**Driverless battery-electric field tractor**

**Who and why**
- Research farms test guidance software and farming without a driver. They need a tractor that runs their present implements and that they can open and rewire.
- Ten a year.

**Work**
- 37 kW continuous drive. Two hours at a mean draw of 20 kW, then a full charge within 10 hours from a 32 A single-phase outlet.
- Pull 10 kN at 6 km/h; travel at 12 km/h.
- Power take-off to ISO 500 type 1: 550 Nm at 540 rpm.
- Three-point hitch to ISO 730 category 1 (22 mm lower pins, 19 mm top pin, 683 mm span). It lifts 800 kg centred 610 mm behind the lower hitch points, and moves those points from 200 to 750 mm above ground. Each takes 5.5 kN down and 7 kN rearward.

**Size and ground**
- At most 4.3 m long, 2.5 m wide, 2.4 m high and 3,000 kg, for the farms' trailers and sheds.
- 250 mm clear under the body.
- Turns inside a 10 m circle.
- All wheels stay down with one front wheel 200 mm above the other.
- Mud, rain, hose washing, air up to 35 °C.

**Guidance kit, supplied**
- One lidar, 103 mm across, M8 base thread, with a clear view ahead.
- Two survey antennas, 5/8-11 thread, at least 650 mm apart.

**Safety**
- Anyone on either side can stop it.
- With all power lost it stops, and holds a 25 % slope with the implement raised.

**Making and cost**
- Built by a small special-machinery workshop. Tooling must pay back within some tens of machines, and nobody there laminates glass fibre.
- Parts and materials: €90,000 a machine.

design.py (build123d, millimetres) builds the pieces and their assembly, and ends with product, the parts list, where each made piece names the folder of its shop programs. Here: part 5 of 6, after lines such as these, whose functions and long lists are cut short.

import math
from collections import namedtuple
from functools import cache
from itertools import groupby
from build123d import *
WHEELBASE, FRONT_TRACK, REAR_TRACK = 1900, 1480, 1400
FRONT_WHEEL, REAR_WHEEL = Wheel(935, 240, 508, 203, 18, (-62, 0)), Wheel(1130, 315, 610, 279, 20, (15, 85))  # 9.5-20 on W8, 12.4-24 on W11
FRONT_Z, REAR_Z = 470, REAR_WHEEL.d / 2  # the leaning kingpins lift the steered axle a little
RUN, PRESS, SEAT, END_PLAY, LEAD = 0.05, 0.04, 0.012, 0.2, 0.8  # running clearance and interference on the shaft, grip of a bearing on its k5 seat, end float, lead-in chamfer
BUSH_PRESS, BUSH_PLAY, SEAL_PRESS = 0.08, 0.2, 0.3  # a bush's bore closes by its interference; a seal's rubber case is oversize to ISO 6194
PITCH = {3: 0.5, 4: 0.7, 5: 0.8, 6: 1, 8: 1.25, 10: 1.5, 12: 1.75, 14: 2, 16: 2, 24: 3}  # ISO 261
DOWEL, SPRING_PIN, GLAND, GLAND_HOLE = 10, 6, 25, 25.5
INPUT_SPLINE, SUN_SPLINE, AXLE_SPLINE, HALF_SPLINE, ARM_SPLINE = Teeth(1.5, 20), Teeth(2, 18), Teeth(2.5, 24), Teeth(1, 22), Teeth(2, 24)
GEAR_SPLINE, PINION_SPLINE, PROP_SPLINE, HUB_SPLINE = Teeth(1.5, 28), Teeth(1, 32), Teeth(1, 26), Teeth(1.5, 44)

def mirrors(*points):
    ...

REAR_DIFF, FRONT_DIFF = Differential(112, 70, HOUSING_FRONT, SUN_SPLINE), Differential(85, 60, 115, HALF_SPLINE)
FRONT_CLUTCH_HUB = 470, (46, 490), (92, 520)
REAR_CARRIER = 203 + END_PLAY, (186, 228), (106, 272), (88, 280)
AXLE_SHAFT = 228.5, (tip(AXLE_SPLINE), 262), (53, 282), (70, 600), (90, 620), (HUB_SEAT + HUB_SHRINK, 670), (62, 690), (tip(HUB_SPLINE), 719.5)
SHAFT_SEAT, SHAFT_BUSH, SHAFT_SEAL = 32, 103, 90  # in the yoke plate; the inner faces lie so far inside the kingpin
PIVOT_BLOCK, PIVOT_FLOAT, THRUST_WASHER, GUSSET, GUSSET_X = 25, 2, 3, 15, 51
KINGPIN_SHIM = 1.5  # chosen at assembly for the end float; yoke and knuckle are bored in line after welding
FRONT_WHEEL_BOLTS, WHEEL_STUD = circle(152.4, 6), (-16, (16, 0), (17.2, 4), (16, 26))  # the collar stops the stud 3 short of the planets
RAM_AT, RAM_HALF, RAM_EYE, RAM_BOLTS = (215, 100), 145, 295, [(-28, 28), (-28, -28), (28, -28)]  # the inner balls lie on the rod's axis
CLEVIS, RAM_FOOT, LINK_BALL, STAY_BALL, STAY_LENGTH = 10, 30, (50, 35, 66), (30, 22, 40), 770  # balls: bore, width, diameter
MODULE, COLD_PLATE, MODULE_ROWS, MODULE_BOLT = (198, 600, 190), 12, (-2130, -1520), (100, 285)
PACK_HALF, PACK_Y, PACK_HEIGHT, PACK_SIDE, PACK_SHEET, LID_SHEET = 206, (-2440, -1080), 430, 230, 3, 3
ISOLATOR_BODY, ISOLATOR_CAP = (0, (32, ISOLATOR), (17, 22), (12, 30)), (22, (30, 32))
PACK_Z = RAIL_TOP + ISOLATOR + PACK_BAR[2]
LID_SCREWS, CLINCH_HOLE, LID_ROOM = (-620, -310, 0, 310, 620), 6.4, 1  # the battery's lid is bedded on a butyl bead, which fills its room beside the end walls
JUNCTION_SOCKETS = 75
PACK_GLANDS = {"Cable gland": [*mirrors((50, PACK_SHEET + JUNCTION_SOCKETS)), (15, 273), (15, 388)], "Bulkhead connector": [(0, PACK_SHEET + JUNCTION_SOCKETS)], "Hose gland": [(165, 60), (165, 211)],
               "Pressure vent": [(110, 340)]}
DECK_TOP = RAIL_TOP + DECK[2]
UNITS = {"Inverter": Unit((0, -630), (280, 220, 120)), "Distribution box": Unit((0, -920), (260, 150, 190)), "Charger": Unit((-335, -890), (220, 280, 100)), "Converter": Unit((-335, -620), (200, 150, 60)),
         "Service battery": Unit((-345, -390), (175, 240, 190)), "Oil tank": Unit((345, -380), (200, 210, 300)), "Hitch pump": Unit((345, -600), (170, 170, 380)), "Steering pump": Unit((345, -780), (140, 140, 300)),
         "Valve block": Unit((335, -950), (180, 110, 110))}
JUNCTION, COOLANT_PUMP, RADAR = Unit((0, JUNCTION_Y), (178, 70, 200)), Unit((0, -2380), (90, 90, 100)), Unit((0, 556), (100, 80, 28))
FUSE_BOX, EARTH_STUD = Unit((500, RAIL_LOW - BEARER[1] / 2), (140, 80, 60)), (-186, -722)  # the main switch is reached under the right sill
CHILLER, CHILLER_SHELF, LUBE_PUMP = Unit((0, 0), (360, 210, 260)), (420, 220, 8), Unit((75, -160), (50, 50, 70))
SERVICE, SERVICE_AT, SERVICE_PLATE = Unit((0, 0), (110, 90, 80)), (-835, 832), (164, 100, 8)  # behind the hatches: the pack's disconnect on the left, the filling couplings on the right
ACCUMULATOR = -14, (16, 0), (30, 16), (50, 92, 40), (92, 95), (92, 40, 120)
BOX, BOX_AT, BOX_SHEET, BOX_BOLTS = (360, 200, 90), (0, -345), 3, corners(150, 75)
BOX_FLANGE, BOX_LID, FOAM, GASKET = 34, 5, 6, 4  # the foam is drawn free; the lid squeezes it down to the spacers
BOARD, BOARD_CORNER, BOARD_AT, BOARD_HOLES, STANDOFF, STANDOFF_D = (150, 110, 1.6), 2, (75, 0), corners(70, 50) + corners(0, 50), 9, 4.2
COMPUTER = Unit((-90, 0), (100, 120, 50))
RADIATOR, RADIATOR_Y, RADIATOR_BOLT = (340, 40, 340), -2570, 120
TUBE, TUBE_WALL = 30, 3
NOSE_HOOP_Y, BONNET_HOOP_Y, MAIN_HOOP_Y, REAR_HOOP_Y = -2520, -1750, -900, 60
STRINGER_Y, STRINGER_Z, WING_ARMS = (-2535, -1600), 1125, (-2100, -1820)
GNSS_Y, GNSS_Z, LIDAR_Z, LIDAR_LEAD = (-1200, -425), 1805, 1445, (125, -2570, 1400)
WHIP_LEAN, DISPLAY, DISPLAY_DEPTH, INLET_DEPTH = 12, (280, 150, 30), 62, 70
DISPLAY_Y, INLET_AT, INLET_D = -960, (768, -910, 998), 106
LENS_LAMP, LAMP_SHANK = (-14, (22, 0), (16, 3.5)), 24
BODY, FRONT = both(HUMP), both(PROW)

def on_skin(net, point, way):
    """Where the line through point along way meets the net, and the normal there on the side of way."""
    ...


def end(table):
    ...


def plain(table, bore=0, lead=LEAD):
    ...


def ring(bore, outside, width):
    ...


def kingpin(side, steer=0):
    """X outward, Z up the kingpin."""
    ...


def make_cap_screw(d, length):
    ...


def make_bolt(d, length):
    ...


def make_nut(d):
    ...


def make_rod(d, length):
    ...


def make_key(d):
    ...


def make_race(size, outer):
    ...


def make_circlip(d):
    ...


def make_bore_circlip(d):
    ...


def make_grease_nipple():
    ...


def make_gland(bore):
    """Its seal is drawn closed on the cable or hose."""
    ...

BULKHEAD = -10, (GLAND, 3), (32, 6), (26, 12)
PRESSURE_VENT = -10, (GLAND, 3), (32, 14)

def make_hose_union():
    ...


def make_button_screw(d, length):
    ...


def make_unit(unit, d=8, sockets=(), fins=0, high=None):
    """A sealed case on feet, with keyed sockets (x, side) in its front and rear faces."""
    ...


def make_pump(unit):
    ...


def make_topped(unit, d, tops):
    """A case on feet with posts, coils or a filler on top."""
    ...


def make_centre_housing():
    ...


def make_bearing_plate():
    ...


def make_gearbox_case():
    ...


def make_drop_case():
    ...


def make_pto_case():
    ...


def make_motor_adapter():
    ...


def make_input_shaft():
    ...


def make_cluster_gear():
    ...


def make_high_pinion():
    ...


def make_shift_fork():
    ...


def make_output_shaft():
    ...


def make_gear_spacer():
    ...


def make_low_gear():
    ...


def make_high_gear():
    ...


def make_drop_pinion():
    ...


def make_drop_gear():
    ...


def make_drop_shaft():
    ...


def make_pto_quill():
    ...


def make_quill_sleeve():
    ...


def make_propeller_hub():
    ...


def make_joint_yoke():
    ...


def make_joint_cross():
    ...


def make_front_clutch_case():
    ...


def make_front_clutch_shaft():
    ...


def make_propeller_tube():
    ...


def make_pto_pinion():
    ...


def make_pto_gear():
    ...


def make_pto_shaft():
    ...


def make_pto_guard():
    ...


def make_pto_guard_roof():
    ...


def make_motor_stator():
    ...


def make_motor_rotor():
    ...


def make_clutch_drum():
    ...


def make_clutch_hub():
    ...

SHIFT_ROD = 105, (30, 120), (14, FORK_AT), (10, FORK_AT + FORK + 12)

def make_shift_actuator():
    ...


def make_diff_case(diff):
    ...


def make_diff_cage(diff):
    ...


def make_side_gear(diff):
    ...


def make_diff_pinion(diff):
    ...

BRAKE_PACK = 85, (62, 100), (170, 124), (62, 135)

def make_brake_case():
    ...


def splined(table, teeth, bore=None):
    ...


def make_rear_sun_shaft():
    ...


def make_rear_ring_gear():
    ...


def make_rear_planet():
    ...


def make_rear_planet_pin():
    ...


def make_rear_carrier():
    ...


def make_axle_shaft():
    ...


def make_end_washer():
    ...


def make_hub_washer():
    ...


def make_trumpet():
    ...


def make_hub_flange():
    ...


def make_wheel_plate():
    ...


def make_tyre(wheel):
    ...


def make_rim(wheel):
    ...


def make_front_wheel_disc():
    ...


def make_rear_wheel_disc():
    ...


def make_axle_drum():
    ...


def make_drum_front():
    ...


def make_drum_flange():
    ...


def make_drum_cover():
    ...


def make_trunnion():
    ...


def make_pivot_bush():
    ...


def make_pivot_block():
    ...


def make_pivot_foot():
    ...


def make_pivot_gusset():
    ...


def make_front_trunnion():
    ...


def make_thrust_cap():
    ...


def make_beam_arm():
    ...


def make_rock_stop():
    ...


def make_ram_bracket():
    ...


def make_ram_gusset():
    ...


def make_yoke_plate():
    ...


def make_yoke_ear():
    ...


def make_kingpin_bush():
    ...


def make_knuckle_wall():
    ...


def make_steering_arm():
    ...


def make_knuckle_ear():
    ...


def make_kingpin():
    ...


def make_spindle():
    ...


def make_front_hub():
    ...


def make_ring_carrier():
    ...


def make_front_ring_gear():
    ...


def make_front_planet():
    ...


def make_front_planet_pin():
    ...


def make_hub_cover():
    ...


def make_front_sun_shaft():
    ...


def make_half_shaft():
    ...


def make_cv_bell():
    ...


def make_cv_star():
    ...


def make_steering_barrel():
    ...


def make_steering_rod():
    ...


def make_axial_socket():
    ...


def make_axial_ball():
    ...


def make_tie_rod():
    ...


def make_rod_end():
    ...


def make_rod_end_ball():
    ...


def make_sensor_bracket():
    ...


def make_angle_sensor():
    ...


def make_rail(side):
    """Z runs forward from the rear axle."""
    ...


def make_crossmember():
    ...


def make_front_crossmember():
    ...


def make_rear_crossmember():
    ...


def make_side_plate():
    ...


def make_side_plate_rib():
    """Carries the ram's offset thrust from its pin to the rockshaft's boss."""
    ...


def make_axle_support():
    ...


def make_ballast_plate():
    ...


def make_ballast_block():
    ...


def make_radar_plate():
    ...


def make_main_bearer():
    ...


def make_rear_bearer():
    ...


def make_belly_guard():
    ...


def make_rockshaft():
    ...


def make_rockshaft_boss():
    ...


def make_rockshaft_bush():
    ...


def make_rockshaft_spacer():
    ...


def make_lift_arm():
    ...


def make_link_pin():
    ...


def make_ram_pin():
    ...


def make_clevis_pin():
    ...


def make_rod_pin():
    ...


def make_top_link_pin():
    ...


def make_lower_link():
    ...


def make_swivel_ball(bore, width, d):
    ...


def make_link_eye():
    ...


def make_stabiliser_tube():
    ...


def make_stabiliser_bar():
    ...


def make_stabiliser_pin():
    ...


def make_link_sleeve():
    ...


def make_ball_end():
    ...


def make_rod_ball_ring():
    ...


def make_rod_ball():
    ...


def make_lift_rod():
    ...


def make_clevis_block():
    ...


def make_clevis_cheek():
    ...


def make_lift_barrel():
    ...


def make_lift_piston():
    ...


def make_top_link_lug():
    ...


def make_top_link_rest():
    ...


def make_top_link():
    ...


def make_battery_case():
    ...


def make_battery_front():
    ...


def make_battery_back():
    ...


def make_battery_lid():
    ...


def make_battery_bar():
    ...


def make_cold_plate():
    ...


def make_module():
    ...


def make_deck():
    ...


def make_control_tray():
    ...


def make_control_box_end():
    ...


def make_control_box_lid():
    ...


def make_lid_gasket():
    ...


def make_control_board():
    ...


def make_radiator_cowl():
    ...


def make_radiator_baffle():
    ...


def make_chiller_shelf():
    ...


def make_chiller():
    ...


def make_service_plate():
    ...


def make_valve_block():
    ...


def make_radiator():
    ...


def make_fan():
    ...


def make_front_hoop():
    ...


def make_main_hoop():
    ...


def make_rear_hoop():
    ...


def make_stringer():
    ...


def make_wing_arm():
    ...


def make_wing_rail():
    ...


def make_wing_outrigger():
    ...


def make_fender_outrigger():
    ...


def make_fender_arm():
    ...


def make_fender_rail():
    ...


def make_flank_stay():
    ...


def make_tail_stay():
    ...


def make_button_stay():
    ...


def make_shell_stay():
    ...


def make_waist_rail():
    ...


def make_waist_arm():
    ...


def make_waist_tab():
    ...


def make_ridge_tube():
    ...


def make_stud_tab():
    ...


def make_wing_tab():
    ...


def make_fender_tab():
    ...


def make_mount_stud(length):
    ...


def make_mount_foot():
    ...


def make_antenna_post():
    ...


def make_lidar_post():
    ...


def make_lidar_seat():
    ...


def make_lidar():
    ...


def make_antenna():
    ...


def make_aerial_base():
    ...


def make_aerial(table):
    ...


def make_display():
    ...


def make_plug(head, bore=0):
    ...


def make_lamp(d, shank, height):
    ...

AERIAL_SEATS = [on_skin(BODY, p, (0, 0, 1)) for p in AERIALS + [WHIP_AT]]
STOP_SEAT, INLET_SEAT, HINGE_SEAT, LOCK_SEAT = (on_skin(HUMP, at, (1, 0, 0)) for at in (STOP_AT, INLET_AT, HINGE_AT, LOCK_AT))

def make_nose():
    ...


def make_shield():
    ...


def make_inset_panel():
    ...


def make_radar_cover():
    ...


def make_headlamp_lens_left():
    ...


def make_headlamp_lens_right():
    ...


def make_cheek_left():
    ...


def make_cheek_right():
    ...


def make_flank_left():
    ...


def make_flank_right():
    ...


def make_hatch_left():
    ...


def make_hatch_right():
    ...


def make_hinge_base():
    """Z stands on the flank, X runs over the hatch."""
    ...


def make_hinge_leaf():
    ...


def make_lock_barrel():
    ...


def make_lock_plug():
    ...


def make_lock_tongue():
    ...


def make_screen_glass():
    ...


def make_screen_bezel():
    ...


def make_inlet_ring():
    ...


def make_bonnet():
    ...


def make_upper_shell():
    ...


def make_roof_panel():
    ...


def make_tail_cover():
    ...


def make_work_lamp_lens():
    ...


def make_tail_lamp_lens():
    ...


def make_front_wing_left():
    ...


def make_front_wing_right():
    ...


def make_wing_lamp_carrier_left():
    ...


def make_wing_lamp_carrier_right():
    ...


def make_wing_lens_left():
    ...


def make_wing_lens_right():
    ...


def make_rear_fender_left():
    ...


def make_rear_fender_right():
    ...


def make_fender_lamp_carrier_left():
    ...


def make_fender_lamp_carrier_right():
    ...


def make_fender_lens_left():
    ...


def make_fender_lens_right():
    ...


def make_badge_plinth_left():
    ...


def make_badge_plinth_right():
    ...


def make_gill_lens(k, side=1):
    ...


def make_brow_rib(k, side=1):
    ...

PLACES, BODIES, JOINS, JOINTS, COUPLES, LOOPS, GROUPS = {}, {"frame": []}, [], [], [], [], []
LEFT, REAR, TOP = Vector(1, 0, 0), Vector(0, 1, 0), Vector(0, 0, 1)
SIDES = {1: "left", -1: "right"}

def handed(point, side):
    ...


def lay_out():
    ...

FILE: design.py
# ---------------------------------------------------------------- cables and hoses
def cables():
    runs = []

    def run(d, colour, *points):
        """Points lie on the frame, unless they name their body. None parts the run at a connector."""
        for parted, lead in groupby(points, lambda p: p is None):
            if not parted:
                runs.append({"d": d, "finish": colour + " rubber", "through": [[p[0], list(p[1])] if isinstance(p, tuple) and isinstance(p[0], str) else ["frame", list(p)] for p in lead]})

    def gland(x, way, dx=0, dz=0):
        """Out of the control box, through a connector in its front (-1) or rear wall."""
        inner, *outer = [(x + dx, BOX_AT[1] + way * (BOX[1] / 2 + k), DECK_TOP + BOX[2] / 2 + dz) for k in (BULKHEAD[0], end(BULKHEAD), end(BULKHEAD) + 8)]
        return [inner, None, *outer]

    def string(lamps, *feed):
        """A twin lead, out and back, to the first lamp, and a link from each to the next."""
        for lamp in lamps:
            run(4, "grey", *feed, (lamp * Pos(Z=-7)).position, lamp.position)
            feed = lamp.position, (lamp * Pos(Z=-7)).position
        return feed

    def backs(piece, depth, side):
        return [lamp * Pos(Z=depth) for lamp in PLACES[piece] if side * lamp.position.X > 0]

    def board(x, y):
        at = Vector(BOX_AT) + Vector(BOARD_AT) + Vector(x, y, DECK_TOP + BOX_SHEET + STANDOFF + BOARD[2])
        return [at, at + TOP * 20]

    # 333 V
    for x in (-50, 50):
        run(14, "orange", (x, -1120, 940), (x, -1005, 940))
    for x in (-90, -55):
        run(14, "orange", (x, -835, 940), (x, -750, 905))
    for x in (10, 45, 80):
        run(14, "orange", (x, -750, 905), (x, -786, 886), (x, -800, 852), (x, -801, 830))
    run(9, "orange", (-20, -835, 940), (-25, -795, 965), (-90, -760, 1000), (-250, -660, 975), (-330, -680, 935), (-335, -740, 895))
    run(7, "orange", (-275, -740, 895), (-275, -705, 875))
    run(9, "orange", (94, -835, 935), (130, -795, 935), (279, -780, 935))
    run(9, "orange", (86, -835, 945), (120, -785, 975), (200, -660, 990), (264, -600, 990))
    run(11, "orange", (-715, -940, 990), (-690, -985, 965), (-560, -1070, 910), (-390, -1090, 895), (-335, -1040, 895))
    for z in (1048, 1250):
        run(14, "orange", (15, -2370, z), (-15, -2370, z))
        for x in (15, -15):
            run(14, "orange", (x, -1890, z), (x, -1760, z))
    run(14, "orange", (15, -1280, 1048), (15, -1200, 1048))
    run(14, "orange", (-15, -1280, 1048), (-15, -1236, 1052), (-15, -1206, 1078), (-15, -1165, 1124), (-15, -1115, 1135), (-15, -1090, 1135), (-15, -1056, 1135), (-15, -1035, 1135), (5, -985, 1135), (70, -965, 1130),
        (450, -900, 1070), (620, -860, 1020), (685, -858, 955), (690, -858, 887))  # the middle of the string, out to the disconnect and back
    run(14, "orange", (-15, -1280, 1250), (-15, -1115, 1250), (-15, -1056, 1250), (-15, -1035, 1250), (5, -985, 1250), (70, -960, 1245), (450, -890, 1160), (610, -820, 1060), (685, -812, 965), (690, -812, 887))
    run(7, "orange", (90, -835, 965), (92, -790, 1000), (100, -500, 1060), (100, -200, 1088), (100, -95, 1088))  # chiller
    run(14, "orange", (15, -1280, 1250), (15, -1215, 1249), (15, -1170, 1190), (15, -1165, 1065))

    # earth straps, each to the stud: battery case, charger, distribution box, inverter, converter
    for k, way in enumerate(([(-185, -1077, 885), (-186, -900, 875)], [(-225, -790, 885)], [(-130, -860, 885), (-172, -800, 872)], [(-140, -690, 875)], [(-245, -695, 885)])):
        run(5, "#9bb52a", *way, Vector(*EARTH_STUD, DECK_TOP + 11 + 4 * k) + (Vector(*way[-1][:2]) - Vector(EARTH_STUD)).normalized() * 4)

    # 12 V and signals
    def fused(k):
        """From the fuse box up round the deck's edge."""
        x, y = -FUSE_BOX.at[0] + 12 * k, MAIN_HOOP_Y + 15
        return [(x, y, FUSE_BOX.at[1] + FUSE_BOX.size[1] / 2), (x - 35, y + 15, 780), (x - 42, y + 100, 900 + 14 * k)]

    run(10, "red", (-335, -535, 877), (-334, -522, 894), (-330, -522, 932), (-315, -522, 1042), (-300, -500, 1068), (-295, -475, 1062))
    run(10, "black", (-385, -535, 877), (-385, -522, 894), (-385, -522, 932), (-380, -520, 1042), (-350, -440, 1087), (-295, -305, 1062))
    run(8, "black", (-287, -309, 1050), (-250, -330, 1052), (-228, -400, 1020), (-205, -560, 930), (EARTH_STUD[0], EARTH_STUD[1] + 4, DECK_TOP + 27))
    run(8, "red", *fused(0), (-480, -725, 975), (-440, -580, 1030), (-360, -500, 1052), (-303, -478, 1049))
    run(6, "grey", *fused(1), (-400, -610, 990), (-200, -505, 985), (-20, -490, 950), *gland(40, -1, -4, 3)[::-1], *board(-55, -46)[::-1])  # the board's supply and the lamp relay's coil
    run(5, "grey", *fused(2), (-400, -630, 1005), (-180, -510, 955), *gland(-90, -1, 0, -5)[::-1], (-94, -415, 872))
    run(4, "grey", *board(16, -46), (20, -405, 905), (-40, -385, 885))  # CAN
    run(5, "grey", *board(18, -46), *gland(110, -1, -3, 4), (110, -510, 905))
    run(5, "grey", *board(22, -46), *gland(40, -1, 4, -3), (45, -495, 935), (40, -530, 1005), (20, -840, 1055), (0, -1000, 1052), (0, -1030, 975), (0, -1048, 944), (0, -1068, 940), None, (0, -1090, 940), (0, -1120, 940))
    run(5, "grey", (116, -510, 900), (122, -488, 880), (122, -482, 842), (104, -490, 786))  # resolver
    run(6, "grey", *board(41, 46), *gland(90, 1, 4, 2), (165, -205, 940), (215, -290, 995), (220, -600, 1040), (235, -880, 1040), (277, -950, 1010), (335, -950, 1011), (393, -950, 1008))
    run(6, "grey", *board(-13, 46), *gland(90, 1, -4, -2), (60, -80, 890), (40, -14, 850), (40, -10, 815), (40, -10, 780), (40, -10, 745))
    run(4, "grey", *board(41, 8), gland(90, 1, 0, 4)[0])  # differential lock
    run(4, "grey", *board(55, 8), gland(40, -1, 0, 5)[0])  # lamp relay
    for to in ([(60, -10, 705), (100, -10, 665)], [(30, -50, 715), (30, -128, 715)], [(55, -25, 728), (85, -50, 730)], [(10, -20, 738), (-60, -15, 725), (-100, -10, 665)], [(30, -5, 710), (25, 0, 677)]):
        run(4, "grey", (40, -10, 745), *to)  # left brake, clutch, shifter, right brake, differential lock
    run(4, "grey", (220, -600, 1040), (240, -612, 1044), (265, -612, 1044))  # CAN: hitch pump, steering pump, charger, chiller
    run(4, "grey", (230, -780, 1044), (255, -782, 1040), (279, -780, 1036))
    run(4, "grey", (20, -840, 1055), (-115, -828, 1060), (-200, -890, 1010), (-215, -935, 940), (-225, -945, 930))
    run(4, "grey", *board(20, -46), (20, -300, 925), *gland(-40, 1, 0, 4), (-40, -170, 960), (-40, -130, 1075), (-40, -95, 1088))
    run(4, "grey", *board(55, 46), (30, -290, 915), *gland(-40, 1, 4, -3), (-50, -200, 860), (-90, -240, 815), (-112, -380, 800), (-125, -430, 700), (-110, -445, 540), (-80, -500, 480), (-54, -510, 470))  # front-drive clutch
    run(4, "grey", *board(13, 46), (20, -280, 905), *gland(-40, 1, -4, -3), (-95, -170, 850), (-85, 120, 815), (-120, 190, 808), (-140, 222, 760), (-140, 225, 450), (-120, 228, 395), (-100, 228, 392))  # lube pump
    junction, tail_lead = (150, -2290, 725), (0, 560, 1290)
    run(8, "grey", *board(48, -46), *gland(110, -1, 2, -3), (120, -478, 870), (136, -480, 842), (150, -520, 800), (152, -700, 745), (150, -1050, 725), (150, -1700, 725), junction)
    run(7, "grey", fused(4)[0], (-430, -885, 715), (-300, -885, 668), (-235, -885, 660), (-165, -885, 662), (-145, -910, 705), (-145, -1000, 725), (-145, -1100, 725), (-145, -2000, 725), (-140, -2100, 725), (-60, -2270, 725), junction)  # fan, pump, radar, headlamps
    run(5, "grey", junction, (100, -2350, 725), (41, -2380, 725))
    run(5, "grey", junction, (140, -2420, 780), (120, -2458, 850), (80, -2470, 970), (30, -2491, 1020))
    run(4, "grey", junction, (130, -2560, 715), (100, -2648, 700), (40, -2658, 640), (20, -2655, 596))
    run(4, "grey", junction, (150, -2215, 700), (160, -2190, 655), (190, -2130, 625), ("front axle", (280, -2020, 570)), ("front axle", (390, -1925, 600)), ("front axle", (kingpin(1) * Pos(-13, 0, 135)).position))
    for side in SIDES:
        head, lit = backs("Projector lamp", -LAMP_SHANK, side) + backs("LED lamp", -LAMP_SHANK, side), backs("Lens lamp", LENS_LAMP[0], side)
        string(head[::-1], junction, (110, -2440, 745), (side * 70 + 40, -2500, 742), (side * 150, -2585, 750), (side * 215, -2585, 850))
        run(4, "yellow", *board(-26 + 10 * side, -46), *gland(40, -1, -2 + 2 * side, -5 - side), (side * 60 + 30, -490, 1000), (side * 230, -520, 1280), (side * 520, -1000, 1225), handed(STOP_SEAT[0] - STOP_SEAT[1] * LAMP_SHANK, side))
        tail, wing, fender = lit[:3], lit[3:5], lit[5:]
        slot = [(side * x, WING_ARMS[0], STRINGER_Z - TUBE / 2 - drop) for x, drop in ((335, 8), (360, 2.1), (385, 2.1), (410, 2.1), (430, 5))]
        string(wing, junction, (side * 130, -2280, 835), (side * 170, -2270, 850), (side * 250, -2230, 865), (side * 290, -2120, 1060), *slot, (side * 440, -2200, 1090), (side * 425, -2380, 1010))
        string(fender, *string(tail, tail_lead), (side * 430, 440, 1140), (side * 520, 350, 1110), (side * 640, 360, 1125), (side * 715, 365, 1150))
    run(6, "grey", *fused(3), (-480, -720, 1000), (-470, -400, 1080), (-430, 20, 1120), (-425, 100, 1270), (-300, 400, 1290), tail_lead)
    lead = on_skin(BODY, LIDAR_LEAD, TOP)
    run(6, "black", (-90, -415, 873), *gland(-90, -1, -3), (-150, -500, 1000), (-225, -1000, 1150), (-215, -1230, 1305), (-150, -1400, 1312), (30, -1750, 1312), (50, -2200, 1312), (60, -2500, 1312), (100, -2562, 1325), lead[0] - lead[1] * 35, lead[0], lead[0] + lead[1] * 25, (95, -2556, 1455), (47, -2541, 1455))
    run(5, "grey", (-86, -415, 873), *gland(-90, -1, 4), (-130, -505, 1030), (-400, -800, 1150), (-600, -1000, 1200), (-668, -1010, 1215))
    trunk = (-40, -300, 1500)
    run(9, "black", (-90, -275, 873), *gland(-110, 1), (-135, -180, 925), (-260, -110, 975), (-400, 25, 1050), (-420, 25, 1380), (-300, 20, 1480), trunk)
    for y in GNSS_Y:
        run(3, "black", trunk, (-30, y + 10, 1540), (-14, y, 1620), (-13, y, 1680), (-13, y, 1740), (-13, y, GNSS_Z))
    for at, out in AERIAL_SEATS:
        run(3, "black", trunk, (at.X / 2, (at.Y + trunk[1]) / 2 - 20, 1490), at - out * 70, at - out * 18)

    # oil: suction, pressure, return, steering, hitch and brake release
    run(16, "black", (345, -485, 880), (345, -519, 880))
    run(14, "black", (430, -485, 880), (452, -540, 885), (452, -680, 885), (392, -733, 880))
    run(12, "black", (396, -600, 1170), (450, -680, 1140), (450, -830, 980), (405, -895, 915))
    run(12, "black", (345, -822, 1100), (345, -868, 1050), (345, -868, 950), (345, -895, 915))
    run(12, "black", (262, -895, 880), (232, -820, 875), (228, -560, 875), (265, -485, 880))
    for side in SIDES:
        x = 120 + 10 * side
        run(10, "black", (245, -985 + 10 * side, 900), (x + 50, -1025 + 10 * side, 900), (x + 10, -1058, 880), (x, -1070, 853), (x - 5, -1105, 846), (x - 10, -1170, 780), (side * 100, -1480, 700),
            ("front axle", (side * 95, -1600, 620)), ("front axle", (side * 108, -WHEELBASE + RAM_AT[0] + 34, FRONT_Z + RAM_AT[1])))
        barrel = f"lift barrel {SIDES[side]}"
        run(10, "black", (245, -925 + 10 * side, 900), (188 + 8 * side, -860, 880), (188 + 8 * side, -520, 868), (207 + 7 * side, -400, 868), (200 + 8 * side, -220, 868), (side * 110, -60, 835), (side * 110, 120, 825),
            (side * 115, 205, 782), (side * 125, 300, 775), (side * 185, 360, 725), (barrel, (PLACES["Lift barrel"][side < 0] * Pos(0, 62, 85)).position), (barrel, (PLACES["Lift barrel"][side < 0] * Pos(0, 31, 52)).position))
        run(4, "grey", (40, -14, 850), (side * 70, 120, 828), (side * 90, 205, 786), (side * 110, 310, 790), (side * 185, 375, 775), *[(barrel, (PLACES["Lift barrel"][side < 0] * Pos(0, y, 200)).position) for y in (55, 31)])  # stroke sensor
        run(6, "black", (245, -950 + 5 * side, 930), (168 + 4 * side, -860, 905), (168 + 4 * side, -520, 950), (165 + 4 * side, -420, 960), (150, -230, 958), (side * 120, -160, 900), (side * 200, -110, 865), (side * 228, -50, 780), (side * 218, -6, 740), (side * 194, 0, 737))
    run(8, "black", (-100, 210, 410), (-126, 210, 425), (-133, 210, 480), (-133, 208, 750), (-125, 190, 806), (-100, 140, 818), (-20, -60, 842), (0, -130, 850), (0, -150, 816))  # lube pump to jet

    # from the filling couplings: hydraulic oil, battery coolant, drive coolant
    run(10, "black", (-690, -805, 887), (-686, -803, 940), (-600, -770, 1040), (-300, -620, 1120), (100, -420, 1125), (245, -400, 1125))
    run(10, "blue", (-690, -835, 887), (-686, -833, 940), (-600, -800, 1060), (-330, -600, 1150), (-170, -200, 1180), (-160, -85, 1180))
    run(10, "blue", (-690, -865, 887), (-684, -865, 935), (-600, -860, 1000), (-300, -860, 1010), (-200, -850, 985), (-188, -836, 920))

    # Battery coolant, 25 C: chiller, upper cold plates, lower cold plates.
    # Drive coolant: radiator, pump, charger, inverter, motor. At rated power their 3.3 kW keep it 28 K over the air, under their limit of 65 C up to 35 C.
    ((outlet, rise), (_, upper)), lower, back = PACK_GLANDS["Hose gland"], PACK_Z + PACK_SHEET + COLD_PLATE / 2, MODULE_ROWS[1] + MODULE[1] / 2
    upper, rise = PACK_Z + upper, PACK_Z + rise
    run(16, "blue", (-110, -95, 1088), (-112, -200, 1088), (-140, -700, 1080), (-outlet, -1000, upper), (-outlet, -1055, upper), (-outlet, -1110, upper), (-outlet, back, upper))
    run(16, "blue", (-170, RADIATOR_Y, 880), (-198, -2595, 858), (-140, -2600, 790), (-90, -2540, 720), (-29, -2409, 715))
    run(16, "blue", (-27, -2380, 765), (-70, -2360, 760), (-85, -2270, 735), (-85, -2100, 732), (-85, -1100, 732), (-110, -930, 735), (-135, -830, 775), (-135, -815, 845), (-145, -818, 888), (-185, -835, 912), (-225, -840, 915))
    for x, z in mirrors((150, lower), (150, upper)):
        run(11, "blue", (x, MODULE_ROWS[0] + MODULE[1] / 2, z), (x, MODULE_ROWS[1] - MODULE[1] / 2, z))
    run(16, "blue", (160, back, upper), (160, -1165, upper - 25), (160, -1145, 975), (160, -1165, lower + 28), (160, back, lower + 3))
    run(16, "blue", (-outlet, back, lower + 3), (-outlet, -1170, 890), (-outlet, -1120, rise), (-outlet, -1095, rise), (-outlet, -1055, rise), (-outlet, -1030, rise), (-175, -930, 990), (-178, -700, 1060), (-155, -200, 1088), (-150, -95, 1088))
    run(16, "blue", (-225, -775, 930), (-170, -778, 925), (-120, -784, 898), (-85, -774, 878), (-72, -740, 874))
    run(16, "blue", (-25, -740, 872), (-25, -765, 865), (-25, -776, 828))
    run(16, "blue", (-90, -792, 680), (-100, -880, 705), (-120, -1050, 705), (-120, -2250, 703), (-110, -2460, 700), (60, -2560, 715), (150, -2600, 790), (198, -2595, 858), (170, RADIATOR_Y, 880))
    return runs


if __name__ == "__main__":
    order = lay_out()

    def copies(name, piece):
        return [place * piece for place in PLACES[name]]

    assembly = Compound(children=[
        *copies("Centre housing", make_centre_housing()),  # Centre housing
        *copies("Gearbox case", make_gearbox_case()),  # Gearbox case
        *copies("Drop case", make_drop_case()),  # Drop case
        *copies("PTO case", make_pto_case()),  # PTO case
        *copies("Bearing plate", make_bearing_plate()),  # Bearing plate
        *copies("Motor adapter", make_motor_adapter()),  # Motor adapter
        *copies("Input shaft", make_input_shaft()),  # Input shaft
        *copies("Output shaft", make_output_shaft()),  # Output shaft
        *copies("Drop shaft", make_drop_shaft()),  # Drop shaft
        *copies("PTO quill", make_pto_quill()),  # PTO quill
        *copies("PTO pinion", make_pto_pinion()),  # PTO pinion
        *copies("PTO shaft", make_pto_shaft()),  # PTO shaft
        *copies("Cluster gear", make_cluster_gear()),  # Cluster gear
        *copies("High pinion", make_high_pinion()),  # High pinion
        *copies("Low gear", make_low_gear()),  # Low gear
        *copies("High gear", make_high_gear()),  # High gear
        *copies("Gear spacer", make_gear_spacer()),  # Gear spacer
        *copies("Drop pinion", make_drop_pinion()),  # Drop pinion
        *copies("Drop gear", make_drop_gear()),  # Drop gear
        *copies("PTO gear", make_pto_gear()),  # PTO gear
        *copies("Shift fork", make_shift_fork()),  # Shift fork
        *copies("Quill sleeve", make_quill_sleeve()),  # Quill sleeve
        *copies("Propeller hub", make_propeller_hub()),  # Propeller hub
        *copies("Propeller tube", make_propeller_tube()),  # Propeller tube
        *copies("PTO guard", make_pto_guard()),  # PTO guard
        *copies("PTO guard roof", make_pto_guard_roof()),  # PTO guard roof
        *copies("Radiator cowl", make_radiator_cowl()),  # Radiator cowl
        *copies("Radiator baffle", make_radiator_baffle()),  # Radiator baffle
        *copies("Belly guard", make_belly_guard()),  # Belly guard
        *copies("Sensor bracket", make_sensor_bracket()),  # Sensor bracket
        *copies("Lower link", make_lower_link()),  # Lower link
        *copies("Battery case", make_battery_case()),  # Battery case
        *copies("Battery lid", make_battery_lid()),  # Battery lid
        *copies("Control tray", make_control_tray()),  # Control tray
        *copies("Rear sun shaft", make_rear_sun_shaft()),  # Rear sun shaft
        *copies("Front sun shaft", make_front_sun_shaft()),  # Front sun shaft
        *copies("Axle shaft", make_axle_shaft()),  # Axle shaft
        *copies("Half shaft", make_half_shaft()),  # Half shaft
        *copies("Rockshaft", make_rockshaft()),  # Rockshaft
        *copies("Rear ring gear", make_rear_ring_gear()),  # Rear ring gear
        *copies("Rear planet", make_rear_planet()),  # Rear planet
        *copies("Rear planet pin", make_rear_planet_pin()),  # Rear planet pin
        *copies("Front ring gear", make_front_ring_gear()),  # Front ring gear
        *copies("Front planet", make_front_planet()),  # Front planet
        *copies("Front planet pin", make_front_planet_pin()),  # Front planet pin
        *copies("Rear carrier", make_rear_carrier()),  # Rear carrier
        *copies("Hub flange", make_hub_flange()),  # Hub flange
        *copies("Ring carrier", make_ring_carrier()),  # Ring carrier
        *copies("Trumpet", make_trumpet()),  # Trumpet
        *copies("Front hub", make_front_hub()),  # Front hub
        *copies("End washer", make_end_washer()),  # End washer
        *copies("Hub washer", make_hub_washer()),  # Hub washer
        *copies("Clevis pin", make_clevis_pin()),  # Clevis pin
        *copies("Rod pin", make_rod_pin()),  # Rod pin
        *copies("Rockshaft spacer", make_rockshaft_spacer()),  # Rockshaft spacer
        *copies("Trunnion", make_trunnion()),  # Trunnion
        *copies("Rockshaft boss", make_rockshaft_boss()),  # Rockshaft boss
        *copies("Link pin", make_link_pin()),  # Link pin
        *copies("Stabiliser pin", make_stabiliser_pin()),  # Stabiliser pin
        *copies("Ram pin", make_ram_pin()),  # Ram pin
        *copies("Pivot bush", make_pivot_bush()),  # Pivot bush
        *copies("Kingpin bush", make_kingpin_bush()),  # Kingpin bush
        *copies("Rockshaft bush", make_rockshaft_bush()),  # Rockshaft bush
        *copies("Kingpin", make_kingpin()),  # Kingpin
        *copies("Spindle", make_spindle()),  # Spindle
        *copies("Hub cover", make_hub_cover()),  # Hub cover
        *copies("Top link pin", make_top_link_pin()),  # Top link pin
        *copies("Tie rod", make_tie_rod()),  # Tie rod
        *copies("Antenna post", make_antenna_post()),  # Antenna post
        *copies("Lidar post", make_lidar_post()),  # Lidar post
        *copies("Lidar seat", make_lidar_seat()),  # Lidar seat
        *copies("Front wheel disc", make_front_wheel_disc()),  # Front wheel disc
        *copies("Rear wheel disc", make_rear_wheel_disc()),  # Rear wheel disc
        *copies("Drum front", make_drum_front()),  # Drum front
        *copies("Drum flange", make_drum_flange()),  # Drum flange
        *copies("Drum cover", make_drum_cover()),  # Drum cover
        *copies("Rock stop", make_rock_stop()),  # Rock stop
        *copies("Ram bracket", make_ram_bracket()),  # Ram bracket
        *copies("Ram gusset", make_ram_gusset()),  # Ram gusset
        *copies("Yoke plate", make_yoke_plate()),  # Yoke plate
        *copies("Side plate", make_side_plate()),  # Side plate
        *copies("Axle support", make_axle_support()),  # Axle support
        *copies("Ballast plate", make_ballast_plate()),  # Ballast plate
        *copies("Radar plate", make_radar_plate()),  # Radar plate
        *copies("Clevis cheek", make_clevis_cheek()),  # Clevis cheek
        *copies("Top link lug", make_top_link_lug()),  # Top link lug
        *copies("Stud tab", make_stud_tab()),  # Stud tab
        *copies("Wing tab", make_wing_tab()),  # Wing tab
        *copies("Fender tab", make_fender_tab()),  # Fender tab
        *copies("Side plate rib", make_side_plate_rib()),  # Side plate rib
        *copies("Battery front", make_battery_front()),  # Battery front
        *copies("Battery back", make_battery_back()),  # Battery back
        *copies("Battery bar", make_battery_bar()),  # Battery bar
        *copies("Wheel plate", make_wheel_plate()),  # Wheel plate
        *copies("Deck", make_deck()),  # Deck
        *copies("Chiller shelf", make_chiller_shelf()),  # Chiller shelf
        *copies("Steering arm", make_steering_arm()),  # Steering arm
        *copies("Knuckle ear", make_knuckle_ear()),  # Knuckle ear
        *copies("Yoke ear", make_yoke_ear()),  # Yoke ear
        *copies("Knuckle wall", make_knuckle_wall()),  # Knuckle wall
        *copies("Pivot block", make_pivot_block()),  # Pivot block
        *copies("Pivot foot", make_pivot_foot()),  # Pivot foot
        *copies("Pivot gusset", make_pivot_gusset()),  # Pivot gusset
        *copies("Front trunnion", make_front_trunnion()),  # Front trunnion
        *copies("Thrust cap", make_thrust_cap()),  # Thrust cap
        *copies("Lift arm", make_lift_arm()),  # Lift arm
        *copies("Control box end", make_control_box_end()),  # Control box end
        *copies("Control box lid", make_control_box_lid()),  # Control box lid
        *copies("Axle drum", make_axle_drum()),  # Axle drum
        *copies("Beam arm", make_beam_arm()),  # Beam arm
        *copies("Rail left", make_rail(1)),  # Rail left
        *copies("Rail right", make_rail(-1)),  # Rail right
        *copies("Crossmember", make_crossmember()),  # Crossmember
        *copies("Front crossmember", make_front_crossmember()),  # Front crossmember
        *copies("Rear crossmember", make_rear_crossmember()),  # Rear crossmember
        *copies("Main bearer", make_main_bearer()),  # Main bearer
        *copies("Rear bearer", make_rear_bearer()),  # Rear bearer
        *copies("Stringer", make_stringer()),  # Stringer
        *copies("Wing arm", make_wing_arm()),  # Wing arm
        *copies("Wing rail", make_wing_rail()),  # Wing rail
        *copies("Wing outrigger", make_wing_outrigger()),  # Wing outrigger
        *copies("Fender outrigger", make_fender_outrigger()),  # Fender outrigger
        *copies("Fender arm", make_fender_arm()),  # Fender arm
        *copies("Fender rail", make_fender_rail()),  # Fender rail
        *copies("Flank stay", make_flank_stay()),  # Flank stay
        *copies("Button stay", make_button_stay()),  # Button stay
        *copies("Shell stay", make_shell_stay()),  # Shell stay
        *copies("Waist rail", make_waist_rail()),  # Waist rail
        *copies("Waist arm", make_waist_arm()),  # Waist arm
        *copies("Waist tab", make_waist_tab()),  # Waist tab
        *copies("Service plate", make_service_plate()),  # Service plate
        *copies("Tail stay", make_tail_stay()),  # Tail stay
        *copies("Ridge tube", make_ridge_tube()),  # Ridge tube
        *copies("Front hoop", make_front_hoop()),  # Front hoop
        *copies("Main hoop", make_main_hoop()),  # Main hoop
        *copies("Rear hoop", make_rear_hoop()),  # Rear hoop
        *copies("Ballast block", make_ballast_block()),  # Ballast block
        *copies("Lift rod", make_lift_rod()),  # Lift rod
        *copies("Clevis block", make_clevis_block()),  # Clevis block
        *copies("Top link rest", make_top_link_rest()),  # Top link rest
        *copies("Link sleeve", make_link_sleeve()),  # Link sleeve
        *copies("Control board", make_control_board()),  # Control board
        *copies("Motor stator", make_motor_stator()),  # Motor stator
        *copies("Motor rotor", make_motor_rotor()),  # Motor rotor
        *copies("Rear differential case", make_diff_case(REAR_DIFF)),  # Rear differential case
        *copies("Rear bevel pinion", make_diff_pinion(REAR_DIFF)),  # Rear bevel pinion
        *copies("Rear differential cage", make_diff_cage(REAR_DIFF)),  # Rear differential cage
        *copies("Rear side gear", make_side_gear(REAR_DIFF)),  # Rear side gear
        *copies("Front differential case", make_diff_case(FRONT_DIFF)),  # Front differential case
        *copies("Front bevel pinion", make_diff_pinion(FRONT_DIFF)),  # Front bevel pinion
        *copies("Front differential cage", make_diff_cage(FRONT_DIFF)),  # Front differential cage
        *copies("Front side gear", make_side_gear(FRONT_DIFF)),  # Front side gear
        *copies("Shift actuator", make_shift_actuator()),  # Shift actuator
        *copies("Shift rod", plain(SHIFT_ROD, lead=0)),  # Shift rod
        *copies("Clutch drum", make_clutch_drum()),  # Clutch drum
        *copies("Clutch hub", make_clutch_hub()),  # Clutch hub
        *copies("Front clutch case", make_front_clutch_case()),  # Front clutch case
        *copies("Front clutch hub", splined(FRONT_CLUTCH_HUB, PROP_SPLINE)),  # Front clutch hub
        *copies("Front clutch shaft", make_front_clutch_shaft()),  # Front clutch shaft
        *copies("Brake case", make_brake_case()),  # Brake case
        *copies("Brake disc pack", splined(BRAKE_PACK, SUN_SPLINE)),  # Brake disc pack
        *copies("Bearing 6205 inner ring", make_race("6205", False)),  # Bearing 6205 inner ring
        *copies("Bearing 6205 outer ring", make_race("6205", True)),  # Bearing 6205 outer ring
        *copies("Bearing 6305 inner ring", make_race("6305", False)),  # Bearing 6305 inner ring
        *copies("Bearing 6305 outer ring", make_race("6305", True)),  # Bearing 6305 outer ring
        *copies("Bearing 6006 inner ring", make_race("6006", False)),  # Bearing 6006 inner ring
        *copies("Bearing 6006 outer ring", make_race("6006", True)),  # Bearing 6006 outer ring
        *copies("Bearing 6207 inner ring", make_race("6207", False)),  # Bearing 6207 inner ring
        *copies("Bearing 6207 outer ring", make_race("6207", True)),  # Bearing 6207 outer ring
        *copies("Bearing 32010 inner ring", make_race("32010", False)),  # Bearing 32010 inner ring
        *copies("Bearing 32010 outer ring", make_race("32010", True)),  # Bearing 32010 outer ring
        *copies("Bearing 30214 inner ring", make_race("30214", False)),  # Bearing 30214 inner ring
        *copies("Bearing 30214 outer ring", make_race("30214", True)),  # Bearing 30214 outer ring
        *copies("Needle bearing HK3038", ring(30, 37 + PRESS, 38)),  # Needle bearing HK3038
        *copies("Needle bearing HK2526", ring(25, 32 + PRESS, 26)),  # Needle bearing HK2526
        *copies("Needle bearing HK2524", ring(25, 32 + PRESS, 24)),  # Needle bearing HK2524
        *copies("Bore circlip 52", make_bore_circlip(52)),  # Bore circlip 52
        *copies("Bore circlip 55", make_bore_circlip(55)),  # Bore circlip 55
        *copies("Bore circlip 62", make_bore_circlip(62)),  # Bore circlip 62
        *copies("Bore circlip 72", make_bore_circlip(72)),  # Bore circlip 72
        *copies("Bearing shim", ring(35, 45, AXLE_SHAFT[0] - REAR_CARRIER[1][1])),  # Bearing shim
        *copies("Kingpin shim", ring(25, 50, KINGPIN_SHIM)),  # Kingpin shim
        *copies("Thrust washer", ring(70, 96, THRUST_WASHER)),  # Thrust washer
        *copies("Half shaft bush", ring(25 + 2 * RUN, SHAFT_SEAT + PRESS, 12)),  # Half shaft bush
        *copies("Grease nipple", make_grease_nipple()),  # Grease nipple
        *copies("Seal 30x55", ring(30, 55 + SEAL_PRESS, 7)),  # Seal 30x55
        *copies("Seal 25x52", ring(25, 52 + SEAL_PRESS, 7)),  # Seal 25x52
        *copies("Seal 25x32", ring(25, SHAFT_SEAT + SEAL_PRESS, 7)),  # Seal 25x32
        *copies("Seal 35x72", ring(35, 72 + SEAL_PRESS, 7)),  # Seal 35x72
        *copies("Seal 90x125", ring(90, 125 + SEAL_PRESS, 13)),  # Seal 90x125
        *copies("Seal 70x95", ring(70, 95 + SEAL_PRESS, 10)),  # Seal 70x95
        *copies("End cap 62", ring(0, 62 + SEAL_PRESS, 7)),  # End cap 62
        *copies("Key 8x7", make_key(25)),  # Key 8x7
        *copies("Circlip 22", make_circlip(22)),  # Circlip 22
        *copies("Circlip 28", make_circlip(28)),  # Circlip 28
        *copies("Circlip 30", make_circlip(30)),  # Circlip 30
        *copies("Oil plug", make_plug(8)),  # Oil plug
        *copies("Breather", make_plug(20, 4)),  # Breather
        *copies("Loom gland", make_plug(16, 11)),  # Loom gland
        *copies("Oil jet", make_plug(16, 3)),  # Oil jet
        *copies("Hose union", make_hose_union()),  # Hose union
        *copies("Lock nut KM8", ring(40, 58, 9)),  # Lock nut KM8
        *copies("CV joint bell", make_cv_bell()),  # CV joint bell
        *copies("CV joint star", make_cv_star()),  # CV joint star
        *copies("Universal joint yoke", make_joint_yoke()),  # Universal joint yoke
        *copies("Universal joint cross", make_joint_cross()),  # Universal joint cross
        *copies("Spring pin 6x44", ring(3.6, SPRING_PIN, 44)),  # Spring pin 6x44
        *copies("Steering barrel", make_steering_barrel()),  # Steering barrel
        *copies("Steering rod", make_steering_rod()),  # Steering rod
        *copies("Rod end", make_rod_end()),  # Rod end
        *copies("Rod end ball", make_rod_end_ball()),  # Rod end ball
        *copies("Axial joint socket", make_axial_socket()),  # Axial joint socket
        *copies("Axial joint ball", make_axial_ball()),  # Axial joint ball
        *copies("Lift barrel", make_lift_barrel()),  # Lift barrel
        *copies("Lift piston", make_lift_piston()),  # Lift piston
        *copies("Ball end", make_ball_end()),  # Ball end
        *copies("Rod ball", make_rod_ball()),  # Rod ball
        *copies("Rod ball ring", make_rod_ball_ring()),  # Rod ball ring
        *copies("Link eye", make_link_eye()),  # Link eye
        *copies("Link eye ball", make_swivel_ball(*LINK_BALL)),  # Link eye ball
        *copies("Stabiliser tube", make_stabiliser_tube()),  # Stabiliser tube
        *copies("Stabiliser bar", make_stabiliser_bar()),  # Stabiliser bar
        *copies("Stabiliser ball", make_swivel_ball(*STAY_BALL)),  # Stabiliser ball
        *copies("Top link", make_top_link()),  # Top link
        *copies("Front tyre", make_tyre(FRONT_WHEEL)),  # Front tyre
        *copies("Rear tyre", make_tyre(REAR_WHEEL)),  # Rear tyre
        *copies("Front rim", make_rim(FRONT_WHEEL)),  # Front rim
        *copies("Rear rim", make_rim(REAR_WHEEL)),  # Rear rim
        *copies("Battery module", make_module()),  # Battery module
        *copies("Cold plate", make_cold_plate()),  # Cold plate
        *copies("Isolator", plain(ISOLATOR_BODY, 8.4, 0)),  # Isolator
        *copies("Isolator cap", plain(ISOLATOR_CAP, (ISOLATOR_CAP[0], ISOLATOR_BODY[-1], (8.4, end(ISOLATOR_CAP))), 0)),  # Isolator cap
        *copies("Cable gland", make_gland(14)),  # Cable gland
        *copies("Hose gland", make_gland(16)),  # Hose gland
        *copies("Bulkhead connector", plain(BULKHEAD)),  # Bulkhead connector
        *copies("Pressure vent", plain(PRESSURE_VENT)),  # Pressure vent
        *copies("Gland nut M25", ring(GLAND, 33, 5)),  # Gland nut M25
        *copies("Battery junction unit", make_unit(JUNCTION, 8, [(-50, 1), (0, 1), (50, 1)], high=JUNCTION_SOCKETS)),  # Battery junction unit
        *copies("Inverter", make_unit(UNITS["Inverter"], 8, [(-90, -1), (-55, -1), (10, -1), (45, -1), (80, -1), (110, 1)])),  # Inverter
        *copies("Distribution box", make_unit(UNITS["Distribution box"], 8, [(-50, -1), (50, -1), (-90, 1), (-55, 1), (-20, 1), (90, 1)])),  # Distribution box
        *copies("Charger", make_unit(UNITS["Charger"], 8, [(0, 1), (60, 1), (0, -1)], 9)),  # Charger
        *copies("Converter", make_unit(UNITS["Converter"], 8, [(60, -1), (0, 1), (-50, 1)], 8)),  # Converter
        *copies("Service battery", make_topped(UNITS["Service battery"], 17, [(50, -85), (50, 85)])),  # Service battery
        *copies("Oil tank", make_topped(UNITS["Oil tank"], 45, [(0, 0)])),  # Oil tank
        *copies("Valve block", make_valve_block()),  # Valve block
        *copies("Hitch pump", make_pump(UNITS["Hitch pump"])),  # Hitch pump
        *copies("Steering pump", make_pump(UNITS["Steering pump"])),  # Steering pump
        *copies("Coolant pump", make_pump(COOLANT_PUMP)),  # Coolant pump
        *copies("Battery chiller", make_chiller()),  # Battery chiller
        *copies("Lube pump", make_unit(LUBE_PUMP, 6)),  # Lube pump
        *copies("Accumulator", plain(ACCUMULATOR)),  # Accumulator
        *copies("Service disconnect", make_topped(SERVICE, 36, [(0, 0)])),  # Service disconnect
        *copies("Filling manifold", make_topped(SERVICE, 22, [(0, -30), (0, 0), (0, 30)])),  # Filling manifold
        *copies("Radar", make_unit(RADAR, 6)),  # Radar
        *copies("Guidance computer", make_unit(COMPUTER, 6, [(0, -1), (0, 1)], 4)),  # Guidance computer
        *copies("Radiator", make_radiator()),  # Radiator
        *copies("Fan", make_fan()),  # Fan
        *copies("Angle sensor", make_angle_sensor()),  # Angle sensor
        *copies("Sensor magnet", ring(0, 15, 4)),  # Sensor magnet
        *copies("Fuse box", make_topped(FUSE_BOX, 30, [(0, 0)])),  # Fuse box
        *copies("Lid gasket", make_lid_gasket()),  # Lid gasket
        *copies("Lid spacer", ring(5.3, 10, GASKET)),  # Lid spacer
        *copies("Standoff M3x12", ring(3, STANDOFF_D, BOX_SHEET + STANDOFF)),  # Standoff M3x12
        *copies("Clinch nut M5", plain((-0.9, (CLINCH_HOLE, 0), (8.7, 2)), 5, 0)),  # Clinch nut M5
        *copies("Earth stud M8x40", make_rod(8, 40)),  # Earth stud M8x40
        *copies("Wheel stud M16x42", plain(WHEEL_STUD, lead=0)),  # Wheel stud M16x42
        *copies("Dowel 10x50", plain((0, (DOWEL, 50)))),  # Dowel 10x50
        *copies("Dowel 10x30", plain((0, (DOWEL, 30)))),  # Dowel 10x30
        *copies("Dowel 10x40", plain((0, (DOWEL, 40)))),  # Dowel 10x40
        *copies("Dowel 10x60", plain((0, (DOWEL, 60)))),  # Dowel 10x60
        *copies("Set screw M8x8", make_rod(8, 8)),  # Set screw M8x8
        *copies("Tie bolt M8x430", make_rod(8, 430)),  # Tie bolt M8x430
        *copies("Nut M5", make_nut(5)),  # Nut M5
        *copies("Nut M8", make_nut(8)),  # Nut M8
        *copies("Nut M10", make_nut(10)),  # Nut M10
        *copies("Nut M16", make_nut(16)),  # Nut M16
        *copies("Washer M16", ring(17, 30, 3)),  # Washer M16
        *copies("Button screw M5x16", make_button_screw(5, 16)),  # Button screw M5x16
        *copies("Cap screw M3x6", make_cap_screw(3, 6)),  # Cap screw M3x6
        *copies("Cap screw M5x8", make_cap_screw(5, 8)),  # Cap screw M5x8
        *copies("Cap screw M5x12", make_cap_screw(5, 12)),  # Cap screw M5x12
        *copies("Cap screw M5x16", make_cap_screw(5, 16)),  # Cap screw M5x16
        *copies("Cap screw M6x12", make_cap_screw(6, 12)),  # Cap screw M6x12

        *copies("Cap screw M6x16", make_cap_screw(6, 16)),  # Cap screw M6x16
        *copies("Cap screw M6x20", make_cap_screw(6, 20)),  # Cap screw M6x20
        *copies("Cap screw M8x12", make_cap_screw(8, 12)),  # Cap screw M8x12
        *copies("Cap screw M8x16", make_cap_screw(8, 16)),  # Cap screw M8x16
        *copies("Cap screw M8x20", make_cap_screw(8, 20)),  # Cap screw M8x20
        *copies("Cap screw M8x25", make_cap_screw(8, 25)),  # Cap screw M8x25
        *copies("Cap screw M8x40", make_cap_screw(8, 40)),  # Cap screw M8x40
        *copies("Cap screw M10x20", make_cap_screw(10, 20)),  # Cap screw M10x20
        *copies("Cap screw M10x25", make_cap_screw(10, 25)),  # Cap screw M10x25
        *copies("Cap screw M10x30", make_cap_screw(10, 30)),  # Cap screw M10x30
        *copies("Bolt M10x30", make_bolt(10, 30)),  # Bolt M10x30
        *copies("Cap screw M10x35", make_cap_screw(10, 35)),  # Cap screw M10x35
        *copies("Cap screw M12x30", make_cap_screw(12, 30)),  # Cap screw M12x30
        *copies("Bolt M12x40", make_bolt(12, 40)),  # Bolt M12x40
        *copies("Cap screw M12x55", make_cap_screw(12, 55)),  # Cap screw M12x55
        *copies("Bolt M14x100", make_bolt(14, 100)),  # Bolt M14x100
        *copies("Bolt M16x25", make_bolt(16, 25)),  # Bolt M16x25
        *copies("Bolt M16x35", make_bolt(16, 35)),  # Bolt M16x35
        *copies("Bolt M16x40", make_bolt(16, 40)),  # Bolt M16x40
        *copies("Bolt M16x130", make_bolt(16, 130)),  # Bolt M16x130
        *copies("Bolt M24x55", make_bolt(24, 55)),  # Bolt M24x55
        *copies("Mount foot", make_mount_foot()),  # Mount foot
        *copies("Mount stud 80", make_mount_stud(80)),  # Mount stud 80
        *copies("Mount stud 110", make_mount_stud(110)),  # Mount stud 110
        *copies("Mount stud 140", make_mount_stud(140)),  # Mount stud 140
        *copies("Mount stud 170", make_mount_stud(170)),  # Mount stud 170
        *copies("Display", make_display()),  # Display
        *copies("Charging inlet", plain((0, (70, INLET_DEPTH - 14), (INLET_D, INLET_DEPTH + 6)))),  # Charging inlet
        *copies("Lidar", make_lidar()),  # Lidar
        *copies("Satellite antenna", make_antenna()),  # Satellite antenna
        *copies("Aerial base", make_aerial_base()),  # Aerial base
        *copies("Aerial", make_aerial((0, (8, 14), (12, 9, 112)))),  # Aerial
        *copies("Whip aerial", make_aerial((0, (8, 14), (11, 7, 60), (4, 3, 420)))),  # Whip aerial
        *copies("Stop button", make_lamp(58, 22, 22)),  # Stop button
        *copies("Ring nut M22", ring(22, 30, 7)),  # Ring nut M22
        *copies("Hinge base", make_hinge_base()),  # Hinge base
        *copies("Hinge leaf", make_hinge_leaf()),  # Hinge leaf
        *copies("Lock barrel", make_lock_barrel()),  # Lock barrel
        *copies("Lock plug", make_lock_plug()),  # Lock plug
        *copies("Lock tongue", make_lock_tongue()),  # Lock tongue
        *copies("Lens lamp", plain(LENS_LAMP, lead=0)),  # Lens lamp
        *copies("Projector lamp", make_lamp(58, 10, 9)),  # Projector lamp
        *copies("LED lamp", make_lamp(20, 10, 5)),  # LED lamp
        *copies("Nose", make_nose()),  # Nose
        *copies("Shield", make_shield()),  # Shield
        *copies("Inset panel", make_inset_panel()),  # Inset panel
        *copies("Radar cover", make_radar_cover()),  # Radar cover
        *copies("Headlamp lens left", make_headlamp_lens_left()),  # Headlamp lens left
        *copies("Headlamp lens right", make_headlamp_lens_right()),  # Headlamp lens right
        *copies("Cheek left", make_cheek_left()),  # Cheek left
        *copies("Cheek right", make_cheek_right()),  # Cheek right
        *copies("Flank left", make_flank_left()),  # Flank left
        *copies("Flank right", make_flank_right()),  # Flank right
        *copies("Hatch left", make_hatch_left()),  # Hatch left
        *copies("Hatch right", make_hatch_right()),  # Hatch right
        *copies("Screen glass", make_screen_glass()),  # Screen glass
        *copies("Screen bezel", make_screen_bezel()),  # Screen bezel
        *copies("Inlet ring", make_inlet_ring()),  # Inlet ring
        *copies("Bonnet", make_bonnet()),  # Bonnet
        *copies("Upper shell", make_upper_shell()),  # Upper shell
        *copies("Roof panel", make_roof_panel()),  # Roof panel
        *copies("Tail cover", make_tail_cover()),  # Tail cover
        *copies("Work lamp lens", make_work_lamp_lens()),  # Work lamp lens
        *copies("Tail lamp lens", make_tail_lamp_lens()),  # Tail lamp lens
        *copies("Front wing left", make_front_wing_left()),  # Front wing left
        *copies("Front wing right", make_front_wing_right()),  # Front wing right
        *copies("Wing lamp carrier left", make_wing_lamp_carrier_left()),  # Wing lamp carrier left
        *copies("Wing lamp carrier right", make_wing_lamp_carrier_right()),  # Wing lamp carrier right
        *copies("Wing lens left", make_wing_lens_left()),  # Wing lens left
        *copies("Wing lens right", make_wing_lens_right()),  # Wing lens right
        *copies("Rear fender left", make_rear_fender_left()),  # Rear fender left
        *copies("Rear fender right", make_rear_fender_right()),  # Rear fender right
        *copies("Fender lamp carrier left", make_fender_lamp_carrier_left()),  # Fender lamp carrier left
        *copies("Fender lamp carrier right", make_fender_lamp_carrier_right()),  # Fender lamp carrier right
        *copies("Fender lens left", make_fender_lens_left()),  # Fender lens left
        *copies("Fender lens right", make_fender_lens_right()),  # Fender lens right
        *copies("Badge plinth left", make_badge_plinth_left()),  # Badge plinth left
        *copies("Badge plinth right", make_badge_plinth_right()),  # Badge plinth right
        *copies("Gill lens A left", make_gill_lens(0)),  # Gill lens A left
        *copies("Brow rib A left", make_brow_rib(0)),  # Brow rib A left
        *copies("Gill lens A right", make_gill_lens(0, -1)),  # Gill lens A right
        *copies("Brow rib A right", make_brow_rib(0, -1)),  # Brow rib A right
        *copies("Gill lens B left", make_gill_lens(1)),  # Gill lens B left
        *copies("Brow rib B left", make_brow_rib(1)),  # Brow rib B left
        *copies("Gill lens B right", make_gill_lens(1, -1)),  # Gill lens B right
        *copies("Brow rib B right", make_brow_rib(1, -1)),  # Brow rib B right
        *copies("Gill lens C left", make_gill_lens(2)),  # Gill lens C left
        *copies("Brow rib C left", make_brow_rib(2)),  # Brow rib C left
        *copies("Gill lens C right", make_gill_lens(2, -1)),  # Gill lens C right
        *copies("Brow rib C right", make_brow_rib(2, -1)),  # Brow rib C right
    ])

    def made(folder, material, finish, **more):
        return {"folder": folder, "material": material, "finish": finish, **more}

    def bought(name, finish, grams, material="steel", **more):
        return {"bought": name, "finish": finish, "grams": grams, "material": material, **more}

    def threads(places, d, length, male=False, pitch=None):
        return [{"male": male, "d": d, "pitch": pitch or PITCH[d], "from": list(p.position), "to": list((p * Pos(Z=-length)).position)} for p in places]

    S355 = "structural steel S355"
    S235 = "mild steel S235"
    IRON = "cast iron"
    GEAR_STEEL = "case-hardening steel 16MnCr5"
    ALLOY = "alloy steel 42CrMo4"
    C45 = "steel C45"
    BRONZE = "phosphor bronze"
    SHEET_ALUMINIUM = "aluminium 5052-H32"
    BAR_ALUMINIUM = "aluminium 6061-T6"
    CHASSIS = "#1b1c1e paint"
    WHITE = "#eef0f2 paint"
    SILVER = "#c3c6c8 paint"
    SLATE = "#39424c paint"
    MOTOR = "liquid-cooled permanent-magnet traction motor 333 V 37 kW, 118 Nm, hollow shaft, resolver, IP67"
    REAR_UNIT = "spiral bevel differential gearbox 41:10 with solenoid lock 12 V 18 W"
    FRONT_UNIT = "sealed spiral bevel differential gearbox 38:12"
    BRAKE = "spring-applied wet disc brake 1000 Nm, hydraulic release, with Hall speed sensor"
    CLUTCH = "wet multi-disc clutch 12 V 24 W, 250 Nm"
    SHIFTER = "electric cylinder 12 V 24 W, 500 N, self-locking"
    STEERING_RAM = "double-rod steering cylinder 55/32"
    LIFT_RAM = "hydraulic cylinder 50/28, 16 MPa, with holding valve and CAN stroke sensor"
    CV_JOINT = "constant-velocity ball joint, 45 degrees, sealed"
    ROD_END_UNIT = "tie rod end M16, ball 35 on a collared stud 20"
    AXIAL_JOINT = "axial ball joint M20x1.5 to M16"
    UNIVERSAL_JOINT = "universal joint 600 Nm, splined bores, sealed needle cups"
    FRONT_DRIVE = "flanged tooth clutch 600 Nm, spring-engaged, released by 12 V 18 W, sealed"
    LINK_END = "weld-on ball eye 50, hardened, self-lubricating"
    ROD_JOINT = "weld-in ball 22 for lift rods, swivels 19 degrees"
    STABILISER = "telescopic stabiliser with a ball eye and a plain eye 30, and locking pin"
    HINGE = "torque hinge 36 mm, 0.3 Nm, with stop"
    LOCK = "cam lock 22 mm with key"
    MOUNT = "bonding mount: swivel rubber foot on M8 stud"
    AERIAL = "radio aerial on swivel bulkhead base"
    product = {
        "name": "Driverless battery-electric field tractor",
        "yearly": 10,
        "pieces": {
            "Centre housing": made("centre_housing", IRON, CHASSIS),
            "Gearbox case": made("gearbox_case", IRON, CHASSIS),
            "Drop case": made("drop_case", IRON, CHASSIS),
            "PTO case": made("pto_case", IRON, CHASSIS),
            "Bearing plate": made("bearing_plate", S355, CHASSIS),
            "Motor adapter": made("motor_adapter", S355, CHASSIS),
            "Input shaft": made("input_shaft", ALLOY, "steel"),
            "Output shaft": made("output_shaft", ALLOY, "steel"),
            "Drop shaft": made("drop_shaft", ALLOY, "steel"),
            "PTO quill": made("pto_quill", ALLOY, "steel"),
            "PTO pinion": made("pto_pinion", GEAR_STEEL, "steel"),
            "PTO shaft": made("pto_shaft", ALLOY, "steel"),
            "Cluster gear": made("cluster_gear", GEAR_STEEL, "steel"),
            "High pinion": made("high_pinion", GEAR_STEEL, "steel"),
            "Low gear": made("low_gear", GEAR_STEEL, "steel"),
            "High gear": made("high_gear", GEAR_STEEL, "steel"),
            "Gear spacer": made("gear_spacer", C45, "steel"),
            "Drop pinion": made("drop_pinion", GEAR_STEEL, "steel"),
            "Drop gear": made("drop_gear", GEAR_STEEL, "steel"),
            "PTO gear": made("pto_gear", GEAR_STEEL, "steel"),
            "Shift fork": made("shift_fork", C45, "steel"),
            "Quill sleeve": made("quill_sleeve", C45, "steel"),
            "Propeller hub": made("propeller_hub", ALLOY, CHASSIS),
            "Propeller tube": made("propeller_tube", S355, CHASSIS),
            "PTO guard": made("pto_guard", S235, CHASSIS),
            "PTO guard roof": made("pto_guard_roof", S235, CHASSIS),
            "Radiator cowl": made("radiator_cowl", SHEET_ALUMINIUM, CHASSIS),
            "Radiator baffle": made("radiator_baffle", SHEET_ALUMINIUM, CHASSIS),
            "Belly guard": made("belly_guard", S235, CHASSIS),
            "Sensor bracket": made("sensor_bracket", S235, CHASSIS),
            "Lower link": made("lower_link", S355, CHASSIS),
            "Battery case": made("battery_case", S235, "grey paint"),
            "Battery lid": made("battery_lid", S235, "grey paint"),
            "Control tray": made("control_tray", SHEET_ALUMINIUM, "grey paint"),
            "Rear sun shaft": made("rear_sun_shaft", GEAR_STEEL, "steel"),
            "Front sun shaft": made("front_sun_shaft", GEAR_STEEL, "steel"),
            "Axle shaft": made("axle_shaft", ALLOY, "steel"),
            "Half shaft": made("half_shaft", ALLOY, "steel"),
            "Rockshaft": made("rockshaft", ALLOY, "steel"),
            "Rear ring gear": made("rear_ring_gear", ALLOY, CHASSIS),
            "Rear planet": made("rear_planet", GEAR_STEEL, "steel"),
            "Rear planet pin": made("rear_planet_pin", GEAR_STEEL, "steel"),
            "Front ring gear": made("front_ring_gear", ALLOY, "steel"),
            "Front planet": made("front_planet", GEAR_STEEL, "steel"),
            "Front planet pin": made("front_planet_pin", GEAR_STEEL, "steel"),
            "Rear carrier": made("rear_carrier", ALLOY, "steel"),
            "Hub flange": made("hub_flange", C45, CHASSIS),
            "Ring carrier": made("ring_carrier", C45, "steel"),
            "Trumpet": made("trumpet", IRON, CHASSIS),
            "Front hub": made("front_hub", IRON, CHASSIS),
            "End washer": made("end_washer", C45, "zinc steel"),
            "Hub washer": made("hub_washer", ALLOY, "blackened steel"),
            "Clevis pin": made("clevis_pin", C45, "zinc steel"),
            "Rod pin": made("rod_pin", C45, "zinc steel"),
            "Rockshaft spacer": made("rockshaft_spacer", C45, "zinc steel"),
            "Trunnion": made("trunnion", S355, CHASSIS),
            "Rockshaft boss": made("rockshaft_boss", S355, CHASSIS),
            "Link pin": made("link_pin", S355, CHASSIS),
            "Stabiliser pin": made("stabiliser_pin", S355, CHASSIS),
            "Ram pin": made("ram_pin", S355, CHASSIS),
            "Pivot bush": made("pivot_bush", BRONZE, "bronze"),
